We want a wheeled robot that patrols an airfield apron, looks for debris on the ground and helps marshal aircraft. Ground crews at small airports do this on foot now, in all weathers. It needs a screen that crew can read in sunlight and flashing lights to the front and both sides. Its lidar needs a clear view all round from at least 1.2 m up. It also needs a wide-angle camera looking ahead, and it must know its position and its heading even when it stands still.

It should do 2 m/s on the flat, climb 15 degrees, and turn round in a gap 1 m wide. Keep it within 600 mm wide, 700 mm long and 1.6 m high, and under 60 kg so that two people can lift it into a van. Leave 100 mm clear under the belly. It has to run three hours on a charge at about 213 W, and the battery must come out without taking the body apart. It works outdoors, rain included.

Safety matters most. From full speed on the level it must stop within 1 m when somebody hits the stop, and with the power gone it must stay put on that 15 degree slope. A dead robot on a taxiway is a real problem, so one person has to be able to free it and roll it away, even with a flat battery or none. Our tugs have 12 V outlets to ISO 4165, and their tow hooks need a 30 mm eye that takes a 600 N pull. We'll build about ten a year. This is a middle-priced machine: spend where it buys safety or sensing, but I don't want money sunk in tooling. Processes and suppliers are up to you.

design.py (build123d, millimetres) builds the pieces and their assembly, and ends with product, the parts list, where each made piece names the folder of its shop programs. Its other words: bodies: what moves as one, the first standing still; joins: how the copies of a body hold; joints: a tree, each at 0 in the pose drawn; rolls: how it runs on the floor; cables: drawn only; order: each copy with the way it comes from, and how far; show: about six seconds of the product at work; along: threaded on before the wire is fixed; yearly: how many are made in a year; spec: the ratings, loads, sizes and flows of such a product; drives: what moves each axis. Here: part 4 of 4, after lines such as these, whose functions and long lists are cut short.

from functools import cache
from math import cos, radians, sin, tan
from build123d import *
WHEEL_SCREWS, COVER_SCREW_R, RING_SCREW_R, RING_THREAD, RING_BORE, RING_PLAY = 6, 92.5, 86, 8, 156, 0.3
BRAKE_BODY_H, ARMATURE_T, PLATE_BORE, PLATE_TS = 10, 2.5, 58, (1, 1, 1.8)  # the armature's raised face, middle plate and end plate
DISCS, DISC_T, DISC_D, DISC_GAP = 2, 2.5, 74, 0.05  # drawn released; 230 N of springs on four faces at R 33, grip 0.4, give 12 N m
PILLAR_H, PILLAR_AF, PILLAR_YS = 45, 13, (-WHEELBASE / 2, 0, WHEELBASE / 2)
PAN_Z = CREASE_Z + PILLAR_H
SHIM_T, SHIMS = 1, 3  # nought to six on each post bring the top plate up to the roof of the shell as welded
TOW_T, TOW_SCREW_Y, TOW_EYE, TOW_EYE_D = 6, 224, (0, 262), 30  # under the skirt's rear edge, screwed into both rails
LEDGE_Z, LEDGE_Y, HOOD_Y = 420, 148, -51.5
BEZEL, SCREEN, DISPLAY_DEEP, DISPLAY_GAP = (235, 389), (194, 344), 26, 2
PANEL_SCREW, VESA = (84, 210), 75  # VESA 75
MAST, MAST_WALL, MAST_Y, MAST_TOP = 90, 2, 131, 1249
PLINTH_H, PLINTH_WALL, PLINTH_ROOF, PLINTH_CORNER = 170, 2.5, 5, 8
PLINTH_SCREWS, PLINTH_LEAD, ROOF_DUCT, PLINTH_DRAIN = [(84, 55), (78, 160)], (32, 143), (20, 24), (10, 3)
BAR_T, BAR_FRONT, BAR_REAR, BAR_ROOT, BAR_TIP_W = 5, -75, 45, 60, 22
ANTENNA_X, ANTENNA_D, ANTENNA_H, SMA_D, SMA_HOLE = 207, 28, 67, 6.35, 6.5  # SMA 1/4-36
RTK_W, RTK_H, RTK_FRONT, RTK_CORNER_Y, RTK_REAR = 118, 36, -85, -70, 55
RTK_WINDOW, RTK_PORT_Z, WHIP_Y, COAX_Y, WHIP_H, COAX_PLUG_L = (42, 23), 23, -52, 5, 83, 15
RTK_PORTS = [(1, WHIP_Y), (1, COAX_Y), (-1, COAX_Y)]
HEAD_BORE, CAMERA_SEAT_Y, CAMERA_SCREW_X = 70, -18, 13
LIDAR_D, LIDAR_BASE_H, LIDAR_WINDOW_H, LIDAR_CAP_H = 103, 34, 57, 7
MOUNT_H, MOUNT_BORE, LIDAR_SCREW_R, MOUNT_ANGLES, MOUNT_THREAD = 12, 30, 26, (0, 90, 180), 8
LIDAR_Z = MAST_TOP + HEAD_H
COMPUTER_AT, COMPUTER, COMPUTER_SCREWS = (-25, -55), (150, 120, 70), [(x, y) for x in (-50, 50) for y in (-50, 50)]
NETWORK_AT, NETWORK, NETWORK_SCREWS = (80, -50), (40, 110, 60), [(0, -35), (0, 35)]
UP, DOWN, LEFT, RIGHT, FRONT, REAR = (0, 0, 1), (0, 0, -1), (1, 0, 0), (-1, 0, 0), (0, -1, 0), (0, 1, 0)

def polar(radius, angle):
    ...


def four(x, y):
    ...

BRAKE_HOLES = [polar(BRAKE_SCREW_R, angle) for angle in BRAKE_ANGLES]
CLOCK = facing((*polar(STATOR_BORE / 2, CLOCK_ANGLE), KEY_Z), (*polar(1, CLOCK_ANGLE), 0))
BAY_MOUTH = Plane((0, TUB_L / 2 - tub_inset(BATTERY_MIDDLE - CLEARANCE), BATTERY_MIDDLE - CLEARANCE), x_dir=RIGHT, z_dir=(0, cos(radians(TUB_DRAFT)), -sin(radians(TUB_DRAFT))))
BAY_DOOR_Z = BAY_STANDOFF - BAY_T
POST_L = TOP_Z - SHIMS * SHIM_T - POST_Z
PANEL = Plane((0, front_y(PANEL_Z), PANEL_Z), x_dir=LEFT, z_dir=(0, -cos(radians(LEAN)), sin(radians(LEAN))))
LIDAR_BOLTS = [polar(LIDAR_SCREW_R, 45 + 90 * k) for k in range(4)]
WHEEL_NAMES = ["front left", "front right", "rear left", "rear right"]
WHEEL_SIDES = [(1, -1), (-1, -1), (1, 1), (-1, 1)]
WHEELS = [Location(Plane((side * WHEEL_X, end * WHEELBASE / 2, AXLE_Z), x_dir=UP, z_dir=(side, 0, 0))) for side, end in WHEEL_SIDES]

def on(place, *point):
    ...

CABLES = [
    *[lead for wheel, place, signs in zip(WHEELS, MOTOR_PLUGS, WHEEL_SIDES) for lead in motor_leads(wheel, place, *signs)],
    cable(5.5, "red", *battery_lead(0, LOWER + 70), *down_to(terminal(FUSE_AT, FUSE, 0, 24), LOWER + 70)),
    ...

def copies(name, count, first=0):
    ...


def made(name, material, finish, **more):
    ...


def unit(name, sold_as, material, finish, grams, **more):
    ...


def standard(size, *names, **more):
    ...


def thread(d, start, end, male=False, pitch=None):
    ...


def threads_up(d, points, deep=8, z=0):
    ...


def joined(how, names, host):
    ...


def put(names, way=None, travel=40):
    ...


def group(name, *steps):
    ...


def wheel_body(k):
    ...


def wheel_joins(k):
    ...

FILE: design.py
def wheel_steps(k):
    n, name = k + 1, WHEEL_NAMES[k]
    out, inward = (WHEEL_SIDES[k][0], 0, 0), (-WHEEL_SIDES[k][0], 0, 0)
    bearing = [[f"Bearing inner ring-{2 * k + j}", f"Bearing outer ring-{2 * k + j}"] for j in (1, 2)]
    radial = on(WHEELS[k] * CLOCK, 0, 0, 1) - on(WHEELS[k] * CLOCK, 0, 0, 0)
    return [group(f"{name} stator", put(f"Axle-{n}"), put([f"Key-{n}", f"Lead grommet-{n}"], UP, 15), put(f"Lead bush-{n}", inward, 15),
                  put(f"Stator carrier-{n}", out, 45), put(f"Circlip-{n}", out), put(f"Stator pin-{n}", tuple(radial), 15), put([f"Stator-{n}", f"Winding-{n}"], inward, 150),
                  put([f"Brake-{n}", *copies("Brake disc", DISCS, DISCS * k)], out), put(copies("Brake screw", 3, 3 * k), inward),
                  put(copies("Board spacer", 2, 2 * k), inward), put(f"Hall board-{n}", inward, 130), put(copies("Hall board screw", 2, 2 * k), inward)),
            group(f"{name} cover", put(f"Hub cover-{n}"), put(bearing[1], out), put(f"Lip seal-{n}", inward), put(f"Encoder ring-{n}", out), put(f"O-ring-{n}", out)),
            group(f"{name} wheel", put(f"Hub-{n}"), put(bearing[0], inward, 60), put(f"Magnet ring-{n}", inward, 50), put(f"@{name} stator", inward, 70),
                  put(f"@{name} cover", inward, 130), put(copies("Cover screw", WHEEL_SCREWS, WHEEL_SCREWS * k), inward), put(f"Hub cap-{n}", out),
                  put(f"Tyre-{n}", out, 80), put(f"Rim ring-{n}", out), put(copies("Rim screw", WHEEL_SCREWS, WHEEL_SCREWS * k), out))]


def each_side(name, count, outward=1, first=0, travel=20):
    return [put(copies(name, count, first + j * count), (outward * side, 0, 0), travel) for j, side in enumerate((1, -1))]


def from_inside(name, left, right, lift, inward):
    """Down the middle of the tray, then outward under its flanges."""
    return [{"put": [f"{name}-{n}" for n in numbers], "path": [[0, 0, lift], [-side * inward, 0, 0], [0, 0, 120]]} for side, numbers in ((1, left), (-1, right))]


def shell_side(k, name):
    side, title = 1 - 2 * k, name.capitalize()
    return [group(f"{name} flank", put(f"{title} flank-1"), put(copies("Door nut", 8, 8 * k), (-side, 0, 0))),
            group(f"{name} cheek", put(f"{title} cheek-1"), put(copies("Light stud", 2, 2 * k), (side, 0, 0))),
            group(f"{name} door", put(f"{title} door-1"), put(f"Door seal-{k + 1}", (-side, 0, 0)))]


def light_steps(k):
    path = [[40 * (2 * k - 1), 0, 0], [0, 0, -LEDGE_Z]]
    return [{"put": [f"Light bar-{k + 1}"], "path": path}, {"put": copies("Light nut", 2, 2 * k), "path": path}]


def shelf_steps(k, name):
    return [put(copies("Slot nut", 4, 4 * k), UP, POST_L), put(f"@{name}", UP, POST_L), *each_side("Shelf screw", 2, -1, 4 * k)]


SHEET, BILLET, EXTRUSION = "aluminium 5052-H32", "aluminium 6061-T6", "aluminium 6063-T6"
ORANGE, CARBON, GLOSS, BLACK, BLACK_PLASTIC = "#e2541b paint", "#2f3748 paint", "#252b34 paint", "#1c1e23 paint", "#1b1d22 plastic"
MOTOR_SET = "frameless outer-rotor motor set 36 V 250 W, 27 slots with Hall notches, keyway and thermistor, 30 magnets, 1.2 N m per A, 9 N m rated, 20 N m peak"
BRAKE_UNIT = "slim spring-applied hollow-shaft twin-disc brake 12 N m, air gap 0.2 mm, released by 12 V 8 W"
DRIVER_UNIT = "dual brushless motor driver 36 V 2 x 25 A with CAN, inertial sensor, torque limits, enable and thermistor inputs and plain brake terminals, coated, on its heat plate"
SOCKET_UNIT = "floating blind-mate battery socket 48 V 50 A, three sprung contacts"
LIDAR_UNIT = "32-beam spinning lidar with its motor, PoE 48 V 12 W"
DISPLAY_UNIT, CAMERA_UNIT = "15.6 inch sunlight display 12 V 18 W, VESA 75", "fisheye camera, USB 5 V 2 W, IP67"
RTK_UNIT, STROBE_UNIT, SWITCH_UNIT = "camera-aided RTK positioning unit with Wi-Fi, PoE 48 V 8 W", "six-LED strobe 12 V 6 W, IP67", "battery isolator switch 48 V 50 A"
SMA_PITCH, PANEL_OUT, PANEL_IN = 0.706, tuple(PANEL.z_dir), tuple(-PANEL.z_dir)
SHELL_SEAMS = [("Nose-1", "Front panel-1"), ("Front panel-1", "Roof-1"), ("Roof-1", "Back-1"), ("Back-1", "Tail-1")] + [
    pair for flank, cheek, gusset_name in (("Left flank-1", "Left cheek-1", "Gusset-1"), ("Right flank-1", "Right cheek-1", "Gusset-2"))
    for pair in ((flank, "Nose-1"), (flank, "Tail-1"), (flank, cheek), (cheek, "Front panel-1"), (cheek, "Roof-1"), (cheek, "Back-1"), (cheek, "Tail-1"),
                 (gusset_name, "Nose-1"), (gusset_name, cheek), (gusset_name, flank))]

product = {
    "name": "Airfield inspection robot",
    "yearly": 10,
    "pieces": {
        **made("Hub", BILLET, "#202226 paint"), **made("Hub cover", BILLET, "#202226 paint"), **made("Axle", "alloy steel 42CrMo4", "zinc steel"),
        **made("Rim ring", SHEET, "#202226 paint"), **made("Stator carrier", BILLET, "aluminium"), **made("Hall board", "FR4", "green plastic"), **made("Power board", "FR4", "green plastic"),
        **made("Tray", SHEET, "aluminium"), **made("Deck", SHEET, "aluminium"), **made("Axle beam", BILLET, "aluminium"), **made("Axle cap", BILLET, "aluminium"),
        **made("Tub", "ASA", BLACK_PLASTIC), **made("Lid half", "PETG", "#24272e plastic"), **made("Battery bay", SHEET, "aluminium"), **made("Battery door", SHEET, BLACK),
        **made("Skirt pan", SHEET, BLACK), **made("Rail", BILLET, "aluminium"), **made("Post", EXTRUSION, "aluminium"), **made("Top plate", BILLET, "aluminium"),
        **made("Pan rim", SHEET, BLACK), **made("Tow bar", BILLET, BLACK), **made("Post shim", SHEET, "aluminium"), **made("Sill", SHEET, ORANGE),
        **made("Power shelf", SHEET, "aluminium"), **made("Computer shelf", SHEET, "aluminium"), **made("Display cradle", SHEET, "aluminium"),
        **made("Nose", SHEET, ORANGE), **made("Left flank", SHEET, ORANGE), **made("Right flank", SHEET, ORANGE), **made("Tail", SHEET, ORANGE), **made("Roof", SHEET, ORANGE),
        **made("Front panel", SHEET, CARBON), **made("Left cheek", SHEET, CARBON), **made("Right cheek", SHEET, CARBON), **made("Gusset", SHEET, CARBON), **made("Back", SHEET, CARBON),
        **made("Left door", SHEET, GLOSS), **made("Right door", SHEET, GLOSS), **made("Hatch", SHEET, CARBON), **made("Rain hood", SHEET, CARBON),
        **made("Mast", EXTRUSION, ORANGE), **made("Mast foot", BILLET, ORANGE), **made("Mast cap", BILLET, ORANGE), **made("Plinth", "PETG", "#e2541b plastic"),
        **made("Antenna bar", BILLET, "aluminium"), **made("Camera head", "ASA", "#22262f plastic"), **made("Lidar mount", BILLET, "aluminium"),

        # The tyre is drawn without the honeycomb that makes it light and springy
        **unit("Tyre", "airless scooter tyre 285 x 70 for a 180 rim", "rubber NR", "#2a2c31 rubber", 1150),
        **unit("Stator", MOTOR_SET, "electrical steel M270-35A", "steel", 1130), **unit("Winding", MOTOR_SET, "copper", "copper", 550),
        **unit("Magnet ring", MOTOR_SET, "steel", "nickel", 630), **unit("Encoder ring", "multipole magnet ring 50 x 62 x 5, 88 poles of 2 mm", "ferrite", "#3a3a3a plastic", 20),
        **unit("Brake", BRAKE_UNIT, "steel", "zinc steel", 590, threads=threads_up(4, BRAKE_HOLES, BRAKE_BODY_H)), **unit("Brake disc", BRAKE_UNIT, "phenolic laminate", "#6b5a44 plastic", 12),
        **unit("Hub cap", "sealing end cap 35 x 7", "rubber NBR", "black rubber", 7), **unit("Motor plug", "moulded keyed motor plug, 3 x 20 A and 10 signal pins", "TPU", "black plastic", 8),
        **unit("Stator pin", "spring pin ISO 8752 3 x 8", "spring steel", "blackened steel", 0.3), **unit("Head pin", "spring pin ISO 8752 3 x 8, stainless", "stainless spring steel 301", "stainless steel", 0.3),
        **unit("Lip seal", "radial shaft seal DIN 3760 17 x 35 x 7", "rubber NBR", "black rubber", 8), **unit("Axle boot", "shaft grommet 16 x 24", "rubber EPDM", "black rubber", 15),
        **unit("Key", "parallel key DIN 6885 A 5 x 5 x 10", "steel C45", "steel", 2), **unit("Circlip", "circlip DIN 471 20 x 1.2", "spring steel", "blackened steel", 1.5, flexible=True),
        **unit("Board spacer", "spacer sleeve 3.2 x 6 x 10.5", "PA6", "white plastic", 0.3),
        **unit("Pillar", "hexagon pillar M6 x 45, male and female", "stainless steel 303", "stainless steel", 48, threads=[thread(6, (0, 0, 0), (0, 0, -12), True), thread(6, (0, 0, PILLAR_H), (0, 0, PILLAR_H - 18))]),
        **unit("Slot nut", "T-slot nut M5, slot 6.5", "steel", "zinc steel", 5, threads=[thread(5, (0, 0, -0.4), (0, 0, -5.7))]),
        **unit("Deck grommet", "cable grommet 50 x 2", "rubber EPDM", "black rubber", 4), **unit("Pan grommet", "cable grommet 50 x 1.5 with a 12 mm collar", "rubber EPDM", "black rubber", 11),
        **unit("Roof grommet", "split sealing grommet 24 for one lead", "rubber EPDM", "black rubber", 7), **unit("Lead grommet", "oval cable grommet 8 x 15.5", "silicone", "black rubber", 0.5),
        **unit("Base grommet", "slit cable grommet 12 x 3", "rubber EPDM", "black rubber", 1), **unit("Skirt grommet", "slit cable grommet 12 x 1.5", "rubber EPDM", "black rubber", 1),
        **unit("Mast grommet", "split sealing grommet 50 for five leads", "rubber EPDM", "black rubber", 35), **unit("Lead bush", "cable bush for a 9 mm bore", "silicone", "black rubber", 0.5),
        **unit("Mast cap seal", "split sealing grommet 25 for two leads", "rubber EPDM", "black rubber", 10),
        **unit("Blanking plug", "ribbed blanking plug 13 for walls of 2 to 6", "TPE", "black rubber", 1), **unit("Drain spout", "push-in drain grommet 5 x 1.5 with a spout", "rubber EPDM", "black rubber", 0.2),
        **unit("Battery pad", "self-adhesive foam pad 24 x 16 x 10", "foam", "black rubber", 1), **unit("Strobe pad", "foam base pad for the strobe", "foam", "black rubber", 1),
        **unit("Display gasket", "self-adhesive foam tape 5 x 3", "foam", "black rubber", 3), **unit("Plinth seal", "self-adhesive foam tape 6 x 3", "foam", "black rubber", 1),
        **unit("Door seal", "self-adhesive foam tape 6 x 3.5", "foam", "black rubber", 3), **unit("Hatch seal", "self-adhesive foam tape 6 x 3.5", "foam", "black rubber", 3),
        **unit("Rim seal", "self-adhesive foam tape 3 x 3", "foam", "black rubber", 2), **unit("Lid seal", "self-adhesive foam tape 8 x 7", "foam", "black rubber", 9),
        **unit("Battery door seal", "self-adhesive foam tape 6 x 4", "foam", "black rubber", 2), **unit("Belt seal", "self-adhesive foam tape 8 x 7", "foam", "black rubber", 11),
        **unit("Plinth foot seal", "self-adhesive closed-cell foam washer 4 x 13 x 3", "foam", "black rubber", 0.1),
        **unit("Plinth washer", "bonded sealing washer for M4, 9 x 1.5, stainless with an EPDM face", "stainless steel 304", "stainless steel", 0.4),
        **unit("Grille mesh", "woven wire disc 90, 0.7 mm mesh, 60 % open", "stainless steel 304", "#c9ced4 paint", 4),
        **unit("Towing plate", "self-adhesive printed aluminium sign 160 x 60 x 1: LIFT A CAUGHT WHEEL FREE BEFORE THE TUG PULLS", "aluminium", "#f2c11d paint", 26),
        **unit("Head sleeve", "flanged compression limiter M3 x 6", "stainless steel 303", "stainless steel", 0.8),
        **unit("Mount sleeve", "flanged compression limiter M3 x 11", "stainless steel 303", "stainless steel", 1.2),
        **unit("Cable gland", "split cable gland M20 x 1.5, long thread", "PA6", "black plastic", 12, threads=[thread(20, (0, 0, 0), (0, 0, 15), True, 1.5)]),
        **unit("Gland nut", "gland lock nut M20 x 1.5", "PA6", "black plastic", 2, threads=[thread(20, (0, 0, 0), (0, 0, 4), pitch=1.5)]),
        **unit("Fan guard", "finger guard with filter mesh for an 80 mm fan", "PP", "black plastic", 9),
        **unit("Battery", "slide-in lithium-ion battery pack 36 V 20 Ah with protection board, thermistor and fused charge input", "aluminium", "#3c6fb0 paint", 4900),
        **unit("Battery socket", SOCKET_UNIT, "PA6-GF30 V0", "black plastic", 60), **unit("Battery contact", SOCKET_UNIT, "brass", "brass", 10),
        **unit("Motor driver", DRIVER_UNIT, "aluminium", "#1d3f8a paint", 280),
        **unit("Main fuse", "fuse holder with MIDI fuse 58 V 40 A", "PA6-GF30 V0", "black plastic", 50),
        **unit("Bus block", "two-pole distribution block 48 V 100 A with a 10 A fused way", "PA6-GF30 V0", "#7a1d1d plastic", 130),
        **unit("Contactor", "DC contactor 48 V 50 A with mirror contact, coil 12 V 3 W", "PA6-GF30 V0", "black plastic", 190),
        **unit("Precharge relay", "precharge relay 48 V 5 A with its 22 ohm 25 W resistor, coil 12 V 0.5 W", "PA6-GF30 V0", "black plastic", 60),
        **unit("Converter", "DC-DC converter 36 V to 12 V 20 A", "aluminium", "aluminium", 520),
        **unit("Computer", "GPU computer 12 V 60 W with CAN and heat sink", "aluminium", "#3b3f46 paint", 1500, threads=threads_up(4, COMPUTER_SCREWS)),
        **unit("Network unit", "Ethernet PoE hub 12 V 30 W", "steel", "#2c5a4a paint", 320, threads=threads_up(4, NETWORK_SCREWS)),
        **unit("Display", DISPLAY_UNIT, "aluminium", "#1e2533 plastic", 1100, threads=threads_up(4, four(VESA / 2, VESA / 2), z=-DISPLAY_DEEP)),
        **unit("Screen", DISPLAY_UNIT, "glass", "#5479a6 plastic", 400),
        **unit("Light bar", "green LED light bar 12 V 3 W", "PC", "#3df06a plastic", 70), **unit("Fan", "fan 80 x 25, 12 V 2 W", "PBT-GF30", "black plastic", 80),
        **unit("Main switch", SWITCH_UNIT, "PA6-GF30 V0", "black plastic", 110, threads=[thread(22, (0, 0, 0), (0, 0, 10), True, 1)]), **unit("Main switch knob", SWITCH_UNIT, "PA6", "red plastic", 12),
        **unit("Stop button", "latching emergency stop switch 22 mm, two break contacts 24 V 6 A", "PC", "red plastic", 45, threads=[thread(22, (0, 0, 0), (0, 0, -14), True, 1)]),
        **unit("Release button", "momentary push switch 22 mm with guard ring, two make contacts 24 V 6 A, IP65", "PC", "blue plastic", 35, threads=[thread(22, (0, 0, 0), (0, 0, -14), True, 1)]),
        **unit("Panel nut", "panel nut M22 x 1", "brass", "nickel", 8, threads=[thread(22, (0, 0, 0), (0, 0, 4), pitch=1)]),
        **unit("Charge socket", "charge socket GX16 42 V 5 A with cap", "zinc", "nickel", 18, threads=[thread(16, (0, 0, 0), (0, 0, -12), True, 1)]),
        **unit("Socket nut", "panel nut M16 x 1", "brass", "nickel", 3, threads=[thread(16, (0, 0, 0), (0, 0, 3), pitch=1)]),
        **unit("Release socket", "12 V 16 A panel socket ISO 4165 with sprung lid and seal", "PA6", "black plastic", 25, threads=[thread(18, (0, 0, 0), (0, 0, -16), True, 1)]),
        **unit("Release socket nut", "panel nut M18 x 1", "brass", "nickel", 5, threads=[thread(18, (0, 0, 0), (0, 0, 4), pitch=1)]),
        **unit("Positioning unit", RTK_UNIT, "aluminium", "#d5dae0 paint", 410,
               threads=[*[thread(SMA_D, (side * (RTK_W / 2 + 3), y, RTK_PORT_Z), (side * (RTK_W / 2 + 10), y, RTK_PORT_Z), True, SMA_PITCH) for side, y in RTK_PORTS],
                        thread(12, (-RTK_W / 2, PLINTH_LEAD[0], RTK_PORT_Z), (-RTK_W / 2 - 10, PLINTH_LEAD[0], RTK_PORT_Z), True, 1)]),
        **unit("Positioning camera window", RTK_UNIT, "glass", "#46525f plastic", 10), **unit("Data plug", "moulded M12 data plug with coupling nut", "brass", "black plastic", 25, threads=[thread(12, (0, 0, 0), (0, 0, 10), pitch=1)]),
        **unit("Whip antenna", "Wi-Fi whip antenna with SMA elbow", "ABS", "#262b38 plastic", 10, threads=[thread(SMA_D, (0, 0, 0), (7, 0, 0), pitch=SMA_PITCH)]),
        **unit("Coax plug", "SMA crimp plug", "brass", "brass", 3, threads=[thread(SMA_D, (0, 0, 0), (0, 0, 7), pitch=SMA_PITCH)]),
        **unit("Antenna jack", "SMA bulkhead jack, right angle", "brass", "brass", 6, threads=[thread(SMA_D, (0, 0, 0), (0, 0, BAR_T + 9), True, SMA_PITCH)]),
        **unit("Jack nut", "SMA nut 1/4-36", "brass", "brass", 0.5, threads=[thread(SMA_D, (0, 0, 0), (0, 0, 2), pitch=SMA_PITCH)]),
        **unit("Satellite antenna", "helical GNSS antenna, SMA", "ABS", "#2c3140 plastic", 25, threads=[thread(SMA_D, (0, 0, 0), (0, 0, 7), pitch=SMA_PITCH)]),
        **unit("Strobe", STROBE_UNIT, "aluminium", "#1c2028 paint", 45), **unit("Strobe lens", STROBE_UNIT, "PC", "#c3d0e0 plastic", 9),
        **unit("Fisheye camera", CAMERA_UNIT, "aluminium", "#15171c paint", 110, threads=threads_up(3, [(-CAMERA_SCREW_X, 0), (CAMERA_SCREW_X, 0)], 6)),
        **unit("Fisheye lens", CAMERA_UNIT, "glass", "#3a3556 plastic", 25),
        **unit("Lidar base", LIDAR_UNIT, "aluminium", "#3d4654 paint", 400, threads=threads_up(3, LIDAR_BOLTS, 6)), **unit("Lidar rotor", LIDAR_UNIT, "aluminium", "black paint", 330),

        **unit("Lidar window", LIDAR_UNIT, "PC", "#2f4c78 plastic", 35), **unit("Lidar cap", LIDAR_UNIT, "aluminium", "#3d4654 paint", 75),

        # Each sealed bearing is drawn as its two rings, without balls and shields
        **standard("BEARING 6203", "Bearing inner ring", "Bearing outer ring"), **standard("ORING 166x2", "O-ring", material="rubber NBR"),
        **standard("CLINCH M3", "Tray nut M3"), **standard("CLINCH M4", "Deck nut", "Bay nut", "Cradle nut", "Fan nut", "Shelf nut"), **standard("CLINCH M5", "Tray nut M5"),
        **standard("CLINCH M6", "Tray nut M6", "Top plate nut"), **standard("STANDOFF M4x10", "Tub standoff"), **standard("STANDOFF M3x8", "Board standoff"),
        **standard("STANDOFF M3x4", "Door nut"), **standard("STANDOFF M4x4", "Hatch nut"), **standard("STANDOFF M4x6", "Belt standoff"), **standard("STANDOFF M4x8", "Bay standoff"),
        **standard("STUD M3x10", "Light stud"), **standard("ISO4032 M3", "Light nut"), **standard("INSERT M4x8", "Plinth insert"),
        # Machine screws are set with medium threadlocker, of a grade that spares plastics; it is not listed as a join
        **standard("ISO7380 M3x8", "Power board screw"), **standard("ISO10642 M3x8", "Door screw", finish="blackened steel"), **standard("ISO7380 M3x18", "Hall board screw"),
        **standard("ISO7380 M4x8", "Computer screw", "Shell screw", "Display screw"), **standard("ISO7380 M4x8", "Panel screw", "Hatch screw", finish="blackened steel"),
        **standard("ISO7380 M4x10", "Rim screw", "Battery door screw", finish="blackened steel"), **standard("ISO7380 M4x12", "Tub screw"), **standard("ISO7380 M4x35", "Fan screw"),
        **standard("ISO7380 M5x8", "Shelf screw", "Beam screw"), **standard("ISO7380 M5x10", "Bay screw"),
        **standard("ISO7380 M6x20", "Tow bar screw", finish="blackened steel"), **standard("ISO7380 M6x25", "Rail screw"),
        **standard("ISO7380 M6x30", "Post screw"), **standard("ISO7380 M6x35", "Cap screw"), **standard("ISO10642 M6x25", "Top plate screw"),
        **standard("ISO4762 M3x8", "Camera screw"), **standard("ISO4762 M3x12", "Head screw", finish="blackened steel"), **standard("ISO4762 M3x16", "Lidar screw", "Driver screw"),
        **standard("ISO4762 M3x18", "Mount screw", finish="blackened steel"), **standard("ISO4762 M4x12", "Lid screw", finish="blackened steel"),
        **standard("ISO4762 M4x10", "Cover screw", finish="blackened steel"), **standard("ISO4762 M4x10", "Power unit screw", "Battery socket screw"),
        **standard("ISO4762 M4x16", "Plinth screw"), **standard("ISO4762 M4x20", "Brake screw"), **standard("ISO4762 M4x40", "Positioning unit screw"),
        **standard("ISO4762 M6x20", "Mast bolt"), **standard("TAPPING 2.9x9.5", "Strobe screw", finish="blackened steel"),
    },
    "bodies": {"chassis": ["Tray-1"], **{f"{name} wheel": wheel_body(k) for k, name in enumerate(WHEEL_NAMES)}, "lidar rotor": ["Lidar rotor-1"]},
    "joins": [
        *[join for k in range(4) for join in wheel_joins(k)],
        # Self-clinching nuts, studs and standoffs
        *joined("press", copies("Tray nut M6", 6) + copies("Tray nut M5", 4) + copies("Tray nut M3", 8) + copies("Tub standoff", 4), "Tray-1"),
        *joined("press", copies("Bay nut", 2) + copies("Bay standoff", 4), "Battery bay-1"), *joined("press", copies("Fan nut", 8), "Hatch-1"),
        *joined("press", copies("Deck nut", 8), "Deck-1"), *joined("press", copies("Shelf nut", 12), "Power shelf-1"),
        *joined("press", copies("Board standoff", 5), "Computer shelf-1"), *joined("press", copies("Top plate nut", 4), "Top plate-1"),
        *joined("press", copies("Door nut", 8), "Left flank-1"), *joined("press", copies("Door nut", 8, 8), "Right flank-1"),
        *joined("press", copies("Belt standoff", 8), "Sill-1"), *joined("press", copies("Belt standoff", 2, 8), "Pan rim-1"),
        *joined("press", copies("Light stud", 2), "Left cheek-1"), *joined("press", copies("Light stud", 2, 2), "Right cheek-1"),
        *joined("press", copies("Cradle nut", 6), "Display cradle-1"), *joined("press", copies("Hatch nut", 8), "Tail-1"),
        # Grommets are squeezed through their holes and held by their lips, not by a press fit
        *joined("press", copies("Deck grommet", 2), "Deck-1"), *joined("press", [*copies("Pan grommet", 2), *copies("Drain spout", 2), "Skirt grommet-1"], "Skirt pan-1"), ["Base grommet-1", "Tray-1", "press"],
        ["Base grommet-2", "Tub-1", "press"], ["Roof grommet-1", "Back-1", "press"], ["Mast grommet-1", "Mast foot-1", "press"], ["Mast cap seal-1", "Mast cap-1", "press"],
        *joined("press", copies("Blanking plug", 16), "Tub-1"),
        *joined("press", copies("Head pin", 2), "Mast cap-1"),
        # The knurled inserts are melted in, and the knob is keyed and screwed on its shaft as sold
        *joined("press", copies("Plinth insert", 4), "Plinth-1"), ["Main switch knob-1", "Main switch-1", "press"],
        # Foam tapes, pads and the towing plate stick by their own backing
        ["Display gasket-1", "Display-1", "glue"], ["Rim seal-1", "Tub-1", "glue"], ["Lid seal-1", "Lid half-1", "glue"], ["Hatch seal-1", "Hatch-1", "glue"], ["Plinth seal-1", "Mast-1", "glue"],
        ["Door seal-1", "Left door-1", "glue"], ["Door seal-2", "Right door-1", "glue"], *joined("glue", ["Battery door seal-1", *copies("Battery pad", 2)], "Battery door-1"),
        *[[f"Strobe pad-{n}", f"Strobe-{n}", "glue"] for n in (1, 2, 3)], ["Belt seal-1", "Pan rim-1", "glue"], ["Towing plate-1", "Skirt pan-1", "glue"], *joined("glue", copies("Plinth foot seal", 4), "Plinth-1"),
        # Epoxy fills the play round the sleeves
        *joined("glue", copies("Head sleeve", 4) + copies("Mount sleeve", 3), "Camera head-1"),
        # MS polymer bonds the mesh by its edge and the lid's halves, and beds the light bars and the mast's foot watertight
        ["Grille mesh-1", "Tub-1", "glue"], ["Lid half-1", "Lid half-2", "glue"], ["Light bar-1", "Left cheek-1", "glue"], ["Light bar-2", "Right cheek-1", "glue"], ["Mast foot-1", "Back-1", "glue"],
        # TIG, back-stepped on chill bars: corner and lap seams on the shell, a fillet round the rain hood and at the mast's foot, and a seam ground flush round its cap
        *[[a, b, "weld"] for a, b in SHELL_SEAMS], ["Rain hood-1", "Hatch-1", "weld"], *joined("weld", ["Mast foot-1", "Mast cap-1"], "Mast-1"),
        # Sill and pan rim are stitched in, and their seams closed with MS polymer
        *joined("weld", ["Nose-1", "Left flank-1", "Right flank-1", "Tail-1"], "Sill-1"), ["Pan rim-1", "Skirt pan-1", "weld"],
    ],
    "joints": [*[{"name": f"{name} wheel", "type": "hinge", "on": "chassis", "moves": f"{name} wheel", "at": list(wheel.position), "axis": LEFT} for name, wheel in zip(WHEEL_NAMES, WHEELS)],
               {"name": "lidar scan", "type": "hinge", "on": "chassis", "moves": "lidar rotor", "at": [0, MAST_Y, LIDAR_Z + LIDAR_BASE_H], "axis": UP}],
    # The robot (54 kg, its centre 338 up and 156 ahead of the rear axle) tips on 15 degrees when the ground pushes 236 N along it. The lifting pair of wheels slips before that,
    #   so the other pair would need 33 N m. The drivers hold the sum of each axle's two torques to 24 N m, as the brakes do: 199 N at most. The peak is left for turning.
    # By their own inertial sensors the drivers allow 2 m/s and 2 m/s2 up to 3 degrees, falling evenly to 1 m/s and 0.5 m/s2 on 15 degrees, where it would tip at 1.8 m/s2.
    # Without power the downhill pair of brakes alone gives 168 N against the 137 N of that slope; with load transfer all four give 199 N dry and 188 N wet (grip 0.4).
    #   With 50 ms of delay an emergency stop takes 0.7 m on the level, and 0.8 m at most down any slope to 15 degrees, wet or dry.
    "drives": [*[{"joint": f"{name} wheel", "by": [f"Stator-{k + 1}", f"Magnet ring-{k + 1}"], "rated": 9, "peak": 20, "speed": 816, "brake": True} for k, name in enumerate(WHEEL_NAMES)],
               # The lidar's motor and bearing stay undrawn in its base, and its torque is an estimate
               {"joint": "lidar scan", "by": ["Lidar base-1", "Lidar rotor-1"], "rated": 0.02, "peak": 0.05, "speed": 7200, "brake": False}],
    "rolls": {"along": FRONT, "wheels": [[f"{name} wheel", f"Tyre-{k + 1}"] for k, name in enumerate(WHEEL_NAMES)]},
    "cables": CABLES,
    "order": [
        *[step for k in range(4) for step in wheel_steps(k)],
        group("chassis tray", put("Tray-1"), put(copies("Tray nut M5", 4) + copies("Tray nut M3", 8), DOWN, 15), put(copies("Tray nut M6", 6), DOWN, 15),
              put(copies("Tub standoff", 4), UP, 15), put("Base grommet-1", RIGHT), put("Axle beam-1", FRONT, 80), put("Axle beam-2", REAR, 80), put(copies("Beam screw", 4), UP),
              *from_inside("Motor driver", [1], [2], 5, 40), put(copies("Driver screw", 8), UP, 110)),
        put("Tub-1"), put("Grille mesh-1", REAR), put("@chassis tray", UP, 130), put(copies("Tub screw", 4), DOWN), put("Base grommet-2", LEFT),
        *[put(f"Axle boot-{k + 1}", (side, 0, 0)) for k, (side, _) in enumerate(WHEEL_SIDES)],
        *[put(f"@{name} wheel", (side, 0, 0), 100) for name, (side, _) in zip(WHEEL_NAMES, WHEEL_SIDES)],
        *from_inside("Axle cap", [1, 3], [2, 4], 15, 35), put(copies("Cap screw", 16), DOWN, 55), put(copies("Blanking plug", 16), DOWN, 15),
        *[{"put": [f"Motor plug-{k + 1}"], "path": [[0, 10 * end, 0], [-20 * side, 0, 0], [0, 0, 120]]} for k, (side, end) in enumerate(WHEEL_SIDES)],
        group("battery bay", put("Battery bay-1"), put(copies("Bay nut", 2), DOWN, 15), put(copies("Bay standoff", 4), tuple(-BAY_MOUTH.z_dir), 15),
              put(["Battery socket-1", *copies("Battery contact", 3)], UP, 80), put(copies("Battery socket screw", 2), UP, 80)),
        {"put": ["@battery bay"], "path": [[0, -BAY_DOOR_Z, 0], [0, 0, 120]]}, put(copies("Bay screw", 4), UP, 100),
        group("deck", put("Deck-1"), put(copies("Deck nut", 8), DOWN), put(copies("Deck grommet", 2), UP)),
        put("@deck", UP), put(copies("Pillar", 6), UP), put("Rim seal-1", UP, 60),
        group("lid", put("Lid half-1"), put("Lid half-2", FRONT), put("Lid seal-1", UP)), put("@lid", UP, 60), put(copies("Lid screw", 8), UP),
        group("frame", put("Skirt pan-1"), put("Pan rim-1", UP), put(copies("Pan grommet", 2), UP), put(["Skirt grommet-1", *copies("Drain spout", 2)], DOWN), put(copies("Belt standoff", 2, 8), DOWN, 15),
              {"put": copies("Rail", 2), "path": [[0, 0, 30], [0, -40, 0], [0, 0, 80]]}, put(copies("Post", 4), UP), put(copies("Post screw", 4), DOWN, 55),
              put("Tow bar-1", DOWN), put(copies("Tow bar screw", 2), DOWN), put("Towing plate-1", REAR), put("Belt seal-1", UP, POST_L)),
        put("@frame", UP, 60), put(copies("Rail screw", 6), UP, 50),
        group("power shelf", put("Power shelf-1"), put(copies("Shelf nut", 12), DOWN), put(["Main fuse-1", "Bus block-1", "Contactor-1", "Precharge relay-1", "Converter-1"], UP), put(copies("Power unit screw", 12), UP)),
        group("computer shelf", put("Computer shelf-1"), put(copies("Board standoff", 5), DOWN), put(["Computer-1", "Network unit-1", "Power board-1"], UP),
              put(copies("Computer screw", 6), DOWN), put(copies("Power board screw", 5), UP)),
        *shelf_steps(0, "power shelf"), *shelf_steps(1, "computer shelf"),
        *[put(copies("Post shim", 4, 4 * k), UP) for k in range(SHIMS)],
        group("top plate", put("Top plate-1"), put(copies("Top plate nut", 4), DOWN)), put("@top plate", UP), put(copies("Top plate screw", 4), UP),
        group("display", put("Display cradle-1"), put(copies("Cradle nut", 6), PANEL_IN, 15), put(["Display-1", "Screen-1"], PANEL_OUT), put(copies("Display screw", 4), PANEL_IN),
              put("Display gasket-1", PANEL_OUT)),
        *shell_side(0, "left"), *shell_side(1, "right"), group("tail", put("Tail-1"), put(copies("Hatch nut", 8), FRONT)),
        group("shell", put("Front panel-1"), put("Nose-1", FRONT), put("@left cheek", LEFT), put("@right cheek", RIGHT), put("Gusset-1", LEFT), put("Gusset-2", RIGHT),
              put("Back-1", REAR), put("Roof-1", UP), put("@left flank", LEFT), put("@right flank", RIGHT), put("@tail", REAR),
              put("Sill-1", DOWN), put(copies("Belt standoff", 8), UP, 15), *light_steps(0), *light_steps(1),
              {"put": ["@display"], "path": [[0, 40, -12], [0, 0, -600]]}, put(copies("Panel screw", 6), PANEL_OUT)),
        put("@shell", UP, 440), put("Roof grommet-1", UP), put(copies("Shell screw", 8), DOWN, 120),
        {"put": copies("Shell screw", 2, 8), "path": [[0, 0, 100], [0, 60, 0]]},
        put(["Stop button-1", "Release button-1"], REAR), {"put": copies("Panel nut", 2, 1), "path": [[0, -33, 0], [0, 0, -135], [0, 120, 0]]},
        group("mast", put("Mast foot-1"), put("Mast-1", UP), put("Mast cap-1", UP), put("Mast grommet-1", DOWN), put("Mast cap seal-1", UP), put(copies("Head pin", 2), UP)),
        put("@mast", UP), put(copies("Mast bolt", 4), UP),
        group("plinth", put("Plinth-1"), put(copies("Plinth insert", 4), UP), put(copies("Plinth foot seal", 4), DOWN), put("Cable gland-1", RIGHT),
              {"put": ["Gland nut-1"], "path": [[25, 0, 0], [0, 0, -PLINTH_H]]},
              put("Antenna bar-1", UP), put(["Positioning unit-1", "Positioning camera window-1"], UP), put(copies("Positioning unit screw", 4), UP, 60),
              put(copies("Antenna jack", 2), DOWN), put(copies("Jack nut", 2), UP), put(copies("Satellite antenna", 2), UP), put(["Whip antenna-1", "Coax plug-1"], LEFT),
              put(["Data plug-1", "Coax plug-2"], RIGHT)),
        put("@plinth", UP, 500), put(copies("Plinth washer", 4), UP, 100), put(copies("Plinth screw", 4), UP, 100), put("Plinth seal-1", UP, 330),
        *[step for k, way in enumerate((FRONT, LEFT, RIGHT))
          for step in (put(f"Strobe pad-{k + 1}", way), put([f"Strobe-{k + 1}", f"Strobe lens-{k + 1}"], way), put(copies("Strobe screw", 2, 2 * k), way))],
        group("camera head", put("Camera head-1"), put(copies("Head sleeve", 4), UP, 90), put(["Fisheye camera-1", "Fisheye lens-1"], FRONT, 70), put(copies("Camera screw", 2), REAR, 90)),
        put("@camera head", UP), put(copies("Head screw", 4), UP, 90),
        group("lidar", put(["Lidar base-1", "Lidar rotor-1", "Lidar window-1", "Lidar cap-1"]), put("Lidar mount-1", DOWN), put(copies("Lidar screw", 4), DOWN)),
        put("@lidar", UP), *[put(f"{name}-{k + 1}", (*polar(1, angle), 0)) for k, angle in enumerate(MOUNT_ANGLES) for name in ("Mount sleeve", "Mount screw")],
        group("hatch", put("Hatch-1"), put(copies("Fan nut", 8), REAR), put("Rain hood-1", REAR), put(copies("Fan guard", 2), FRONT), put(copies("Fan", 2), FRONT),
              put(copies("Fan screw", 8), FRONT, 50), put("Main switch-1", FRONT), put("Panel nut-1", REAR), put("Main switch knob-1", REAR),
              put("Charge socket-1", REAR), put("Socket nut-1", FRONT), put("Release socket-1", REAR), put("Release socket nut-1", FRONT), put("Hatch seal-1", FRONT, 60)),
        put("@hatch", REAR, 70), put(copies("Hatch screw", 8), REAR), put("@left door", LEFT), put("@right door", RIGHT), *each_side("Door screw", 8),
        group("battery door", put("Battery door-1"), put(["Battery door seal-1", *copies("Battery pad", 2)], tuple(-BAY_MOUTH.z_dir))),
        put("Battery-1", REAR, 450), put("@battery door", tuple(BAY_MOUTH.z_dir)), put(copies("Battery door screw", 4), tuple(BAY_MOUTH.z_dir)),
    ],
    "show": [{"light": True, "move": {"lidar scan": 720}, "seconds": 1}, {"move": {"roll": 900, "lidar scan": 2520}, "seconds": 2.5},
             {"move": {"lidar scan": 3240}, "seconds": 0.8}, {"move": {"roll": 0, "lidar scan": 4680}, "seconds": 2}],
    "spec": {"grams": 47000, "size": [520, 615, 1418], "volts": 36, "watts": 213, "run_hours": 3,
             "loads": [{"on": "Tow bar-1", "newtons": 600, "way": REAR, "at": [TOW_EYE[0], TOW_EYE[1] + TOW_EYE_D / 2, PAN_Z - TOW_T / 2]}]},
}
